I've just visited a fab that runs 200 mm plasma etchers. They need a platen shield for the electrostatic chuck: a flat, loose, insulating disc that lies between the metal platen and the clamping plate under the wafer. It separates the two electrically and keeps plasma off the platen. It is a spare part, 200 a year, lifted off and washed at each wet clean with gloves and plastic tools.

Already in the tool:
- Wafers are the JEIDA 200 mm format with a 57.5 mm flat.
- The platen is aluminium with a flat top. Five 2.5 mm pins stand evenly on a 186 mm circle, one opposite the flat.
- Two lead sleeves, up to 6 mm across, stand 30 mm apart on a line parallel to the flat, 70 mm from the centre towards it.
- Pins and sleeves are within 0.1 mm of their places.
- The focus ring's opening runs 0.5 mm outside the wafer outline.
- The tool's sleeves and edge seal insulate the openings and the rim.

What they ask:
- Clamping runs at up to 2 kV. They want 6 kV withstood through the body.
- Bias at 13.56 MHz must pass through, with no more than 6 ohms of reactance.
- 500 W must cross to the cooled platen, with no more than 2 K lost inside the shield.
- The shield should stay inside the wafer outline, yet leave no strip wider than 1 mm uncovered inside the wafer's edge.
- It must fit in only one rotational position.
- It works at -20 to 120 °C and is baked on the platen at 200 °C, in vacuum down to 0.000001 mbar, with chlorine, boron trichloride, fluorocarbon and oxygen plasmas, argon and helium.

A technical ceramics shop will make it. They have no laser, and can take no more than 0.5 mm off a fired edge.

**Design reasoning**

**What the shield has to pass and what it has to stop**

The shield has to stop direct voltage while letting radio-frequency bias and heat through. The first asks for thickness, the other two for thinness. Mechanically it has an easy life: it lies on a flat platen with the clamping plate on top, so it is in compression over its face as long as nothing is trapped beneath it. The hard mechanical case is the 200 °C bake, when the aluminium platen grows and carries its pins outwards.

I make it one plate. Sectors would be easier to fire flat, but every joint would be an open path from the clamping plate to the platen, exactly where 6 kV is wanted.

For the material I start with heat, taking a face area of about 0.031 m². Fused quartz conducts about 1.4 W/m K, so to lose only 2 K at 500 W it could be no thicker than 1.4 × 0.031 × 2 / 500 = 0.17 mm. Nobody will wash and refit a 200 mm quartz sheet that thin. Polyimide at 0.2 W/m K comes out at 0.025 mm, and oxygen plasma eats it. Aluminium nitride conducts far better than I need, but it expands less than alumina, so the mismatch with the platen gets worse. Dense alumina of 99.5% or purer conducts about 30 W/m K, erodes slowly in these plasmas and suits the shop. I leave it unglazed, so there is no second material to erode or outgas.

Thickness then follows from the two electrical limits. At 8.7 kV/mm, 6 kV needs 0.69 mm. With a relative permittivity of 9.8, a 1 mm plate is a capacitor of 8.85e-12 × 9.8 × 0.031 / 0.001 = 2.7 nF, or 4.4 ohms at 13.56 MHz. Reactance rises in proportion to thickness, so 6 ohms is reached near 1.37 mm. I take 1.0 mm, close to the middle. Going down to 0.7 mm would use up the voltage margin and leave about a third of the bending stiffness (0.7³ = 0.34) for a part that is handled at every clean.

**Pins that move when the platen is hot**

From 20 to 200 °C, aluminium outgrows alumina by (23.6 - 7.2) millionths per kelvin. On the 93 mm pin radius that is 16.4e-6 × 93 × 180 = 0.275 mm. A snug hole with 0.1 mm of play a side would have all five pins pushing outwards on a brittle plate. The play must also absorb a pin 0.1 mm off its place and a hole 0.05 mm off, so a round hole needs at least 0.425 mm, in practice 0.45 mm. The cold plate could then shift by as much in any direction, and the wafer's edge has no room for that.

So I give the pins radial slots, snug across and long outwards. They keep the plate centred hot and cold. Across, a pin and a slot off their places need 0.15 mm a side. I choose 0.175 mm, which makes the slots 2.85 mm wide, held to 0.02 mm. With every error adding to the play it is 0.175 + 0.01 + 0.15 = 0.335 mm, and five even slots let the plate shift at most 1.11 times that, or 0.37 mm. Lengthwise a pin needs 0.275 + 0.15 + 0.37 = 0.80 mm each way. It gets 0.85 mm before the slot's end begins to round, so the slots are 4.55 mm long.

Without a laser, each slot has to be ground with a small diamond tool in fired alumina, while a round hole is a single pass of a core drill. Cutting the slots before firing is no way out: uneven shrinkage would shift them sideways, the one direction in which they must fit snugly. I accept the higher price.

The lead holes must never become the locators. At their 71.6 mm radius the mismatch is 0.21 mm. Adding the 0.37 mm shift, 0.26 mm for the plate turning between its pins and 0.15 mm of position error at the sleeves gives 0.99 mm, though shift and turn can't both be at their largest. An 8 mm hole round a 6 mm sleeve leaves 1.0 mm a side, so the sleeves stay clear.

Five even pin slots alone would let the plate go on in five positions. The two lead holes allow only one, and the flat shows the technician which. The hole pattern is symmetrical about the line through the middle of the flat, and both faces are plain, so either face can go up.

**How close to the wafer's edge**

The outline copies the wafer's: a circle with a 57.5 mm flat. I make the diameter 199.0 mm, which is 0.5 mm a side under the wafer. Heating to 120 °C adds 7.2e-6 × 99.5 × 100 = 0.07 mm to the radius. The flat sits 95.3 mm from the centre, against 95.8 mm on the wafer.

The shift makes the two edge requirements fight. With round pin holes, shift, position errors and 0.05 mm of rim tolerance would add up to 0.65 mm. To stay inside the wafer in every position, the plate would have to shrink to 198.7 mm. Pushed over the other way, it would then leave a strip of 1.3 mm uncovered. The slots bring the sum down to 0.37 + 0.05 = 0.42 mm, and at 199.0 mm the plate can meet both.

**Getting a 1 mm plate out of the kiln**

A pressing die 200 mm across is hard to justify for 200 plates a year, and slicing plates from a fired billet means long diamond sawing for each one. I have the blank tape cast, its outline cut while green, and then sintered flat. This asks for one even thickness, which the plate has: no steps, pockets or raised features. The blank comes out at 1.2 mm and is lapped by 0.1 mm on each face. Equal stock on both sides guards against bowing, and the lapped faces sit closely on platen and clamping plate.

A 1% error in shrinkage puts the fired rim out by 1 mm, and the shop can grind off only 0.5 mm. So each lot of tape gets a trial firing to set the green outline, with 0.3 mm of rim stock as the aim, and only blanks 0.1 to 0.5 mm oversize go on. The outline is convex everywhere, so a formed diamond wheel can follow rim and flat and cut their chamfers.

The holes are core drilled after firing, in a jig, through into a backing plate so that the exit edge is supported. Each pin slot starts as two overlapping 2.6 mm holes, 1.7 mm apart, and a 2 mm diamond pin grinds it to size. That takes at most 0.44 mm off any edge, within the shop's 0.5 mm. A conical diamond tool chamfers holes and slots on one side, then the plate is turned over for the other. Between a pin slot and the rim there is 99.5 - 93 - 2.275 = 4.2 mm of alumina, more than the slot's own width. Every edge at both faces gets a 0.1 mm chamfer against chipping. The two corners where flat meets rim are blunt, about 163°, and stay as ground.

The finished plate weighs about 31 cm³ × 3.9 g/cm³ = 121 g. There are no bought parts. After washing, baking and a crack inspection it is packed flat.

**Fitting it**

Clean the platen, turn the flat to match, and lower the plate squarely over pins and sleeves. Set the clamping plate on it, fit the focus ring, then test insulation. To remove it, lift straight up without levering against the pins.

**Check against the brief**

- 6 kV through the body: met, 8.7 kV at 1 mm. This does not cover the holes and rim, where the surface path is only about 1 mm and the tool's own insulation must do the work. Test that in the assembled chuck.
- 6 ohms at 13.56 MHz: met, 4.4 ohms.
- 2 K at 500 W: met, 0.001 / (30 × 0.031) × 500 = 0.54 K inside the plate. The contact joints above and below it in vacuum are extra, and need measuring.
- Inside the wafer outline: met, but barely. Hard over on its pins at 120 °C, with every tolerance against it, the plate is still 0.5 - 0.07 - 0.42 = 0.01 mm inside. With round pin holes and a 199.5 mm plate it would show 0.4 mm past the wafer. In the 200 °C bake, outside the working range, the worst plate stands 0.05 mm out.
- Uncovered strip of 1 mm at most: met, 0.52 + 0.42 + 0.03 = 0.97 mm at worst under a centred wafer, along the flat at -20 °C.
- Focus ring: clear. The gap is 1.0 mm and the plate can use 0.42 mm of it cold, or 0.42 + 0.13 = 0.55 mm in the 200 °C bake.
- One rotational position: met, by the lead holes.
- Pins, leads and bake: met for clearance. Lengthwise the worst pin has 0.85 - 0.80 = 0.05 mm left at 200 °C. Across the narrowest slot only 0.175 - 0.01 - 0.15 = 0.015 mm a side remains, hot or cold. A slot 0.05 mm under its 2.85 mm would leave nothing, so slot width and position need inspecting on every plate. Where the clamping friction is uneven, the growing platen can still press a pin against the side of its slot. That load is to be tested.
- Vacuum and gases: bare alumina suits them, and there are no blind holes to trap liquid. Rim erosion life is to be tested.
- Lifting off with gloves and plastic tools: not shown. The plate has no grip, only its 0.1 mm chamfer. The fab has to say whether the platen leaves the rim free to reach from below. If it doesn't, a lifting feature or tool must be added before release.
- 200 a year with this shop: feasible, but the share of fired blanks that pass the gauge is unknown until the first lots. Not costed.

design.py (build123d, millimetres) builds the pieces and their assembly, and ends with product, the parts list, where each made piece names the folder of its shop programs. Its other words: bodies: what moves as one, the first standing still; order: each copy with the way it comes from, and how far; part_of: the larger machine; yearly: how many are made in a year; spec: the ratings, loads, sizes and flows of such a product.

FILE: design.py
"""Platen shield: the alumina plate between the platen and the clamping plate of an electrostatic chuck."""

from math import sqrt

from build123d import *


# Rim and flat: JEIDA 200 mm wafer outline, undersize for growth when hot and shift on the pins
WAFER_D = 200
RIM_CLEARANCE = 1  # on the diameter
FLAT_LENGTH = 57.5
THICKNESS = 1  # 8.7 kV through the body; the chuck's sleeves and edge seal insulate holes and rim
CHAMFER = 0.1  # against chipping, both sides of rim, flat, slots and holes

# Radial locating slots, each within 0.05 of its place; the first lies opposite the flat
# Their play across takes a pin 0.1 off and the slot's own 0.05
# Their travel also takes the aluminium platen's growth to 200 C (0.28) and the plate's shift (0.37)
PIN_D = 2.5  # the platen's pins
PIN_PLAY = 0.175  # a side, across the slot
PIN_TRAVEL = 0.85  # each way along the slot
PIN_SLOT_COUNT = 5
PIN_CIRCLE_D = 186
PIN_START_ANGLE = -90

# Clearance holes for the two electrode leads
FEED_HOLE_D = 8  # for sleeves to 6 mm
FEED_SPACING = 30
FEED_Y = 70

RADIUS = (WAFER_D - RIM_CLEARANCE) / 2
FLAT_Y = sqrt(RADIUS**2 - (FLAT_LENGTH / 2) ** 2)
PIN_SLOT_W = PIN_D + 2 * PIN_PLAY
PIN_PLACES = PolarLocations(PIN_CIRCLE_D / 2, PIN_SLOT_COUNT, PIN_START_ANGLE).locations
FEED_PLACES = [Pos(side * FEED_SPACING / 2, FEED_Y) for side in (-1, 1)]


def outline(stock=0):
    """The disc with its orientation flat, larger all round by any grinding stock."""
    with BuildSketch() as sketch:
        Circle(RADIUS + stock)
        split(bisect_by=Plane.ZX.offset(FLAT_Y + stock), keep=Keep.BOTTOM)
    return sketch.sketch


def make_shield_plate():
    """Unglazed 99.5% alumina, lapped on both faces."""
    with BuildPart() as plate:
        extrude(outline(), amount=THICKNESS)  # middle and underside are plain
        with BuildSketch():
            with Locations(*PIN_PLACES):  # turned, so that each slot points outwards
                SlotCenterToCenter(2 * PIN_TRAVEL, PIN_SLOT_W)
        extrude(amount=THICKNESS, mode=Mode.SUBTRACT)
        with Locations(*FEED_PLACES):
            Hole(FEED_HOLE_D / 2)
        levels = plate.edges().group_by(Axis.Z)
        chamfer(levels[0] + levels[-1], CHAMFER)
    return plate.part


if __name__ == "__main__":
    shield_plate = make_shield_plate()
    assembly = Compound(children=[
        Location((0, 0, 0)) * shield_plate,  # Shield plate-1
    ])

product = {
    "name": "Electrostatic chuck platen shield, 200 mm JEIDA",
    "yearly": 200,
    "part_of": "electrostatic chuck of a 200 mm plasma etcher",
    "pieces": {
        "Shield plate": {"folder": "shield_plate", "material": "ceramic Al2O3", "finish": "white ceramic"},
    },
    "bodies": {"shield": ["Shield plate-1"]},
    "order": [{"put": ["Shield plate-1"]}],
    "spec": {
        "size": [2 * RADIUS, RADIUS + FLAT_Y, THICKNESS],
        "grams": 120,
        "wafer": WAFER_D,  # the size that the chuck takes
        "mates": [
            ["Shield plate-1", f"PCD {PIN_CIRCLE_D}"],  # the platen's pins
            ["Shield plate-1", f"holes {FEED_SPACING}"],  # the sleeves of the electrode leads
        ],
        "vacuum": ["Shield plate-1"],
        "mbar": 1e-6,
        "wetted": ["Shield plate-1"],
        "meets": ["Cl2", "BCl3", "CF4 plasma", "O2 plasma", "Ar", "He"],
        "range_c": [-20, 120],
        "bake_c": 200,
    },
}
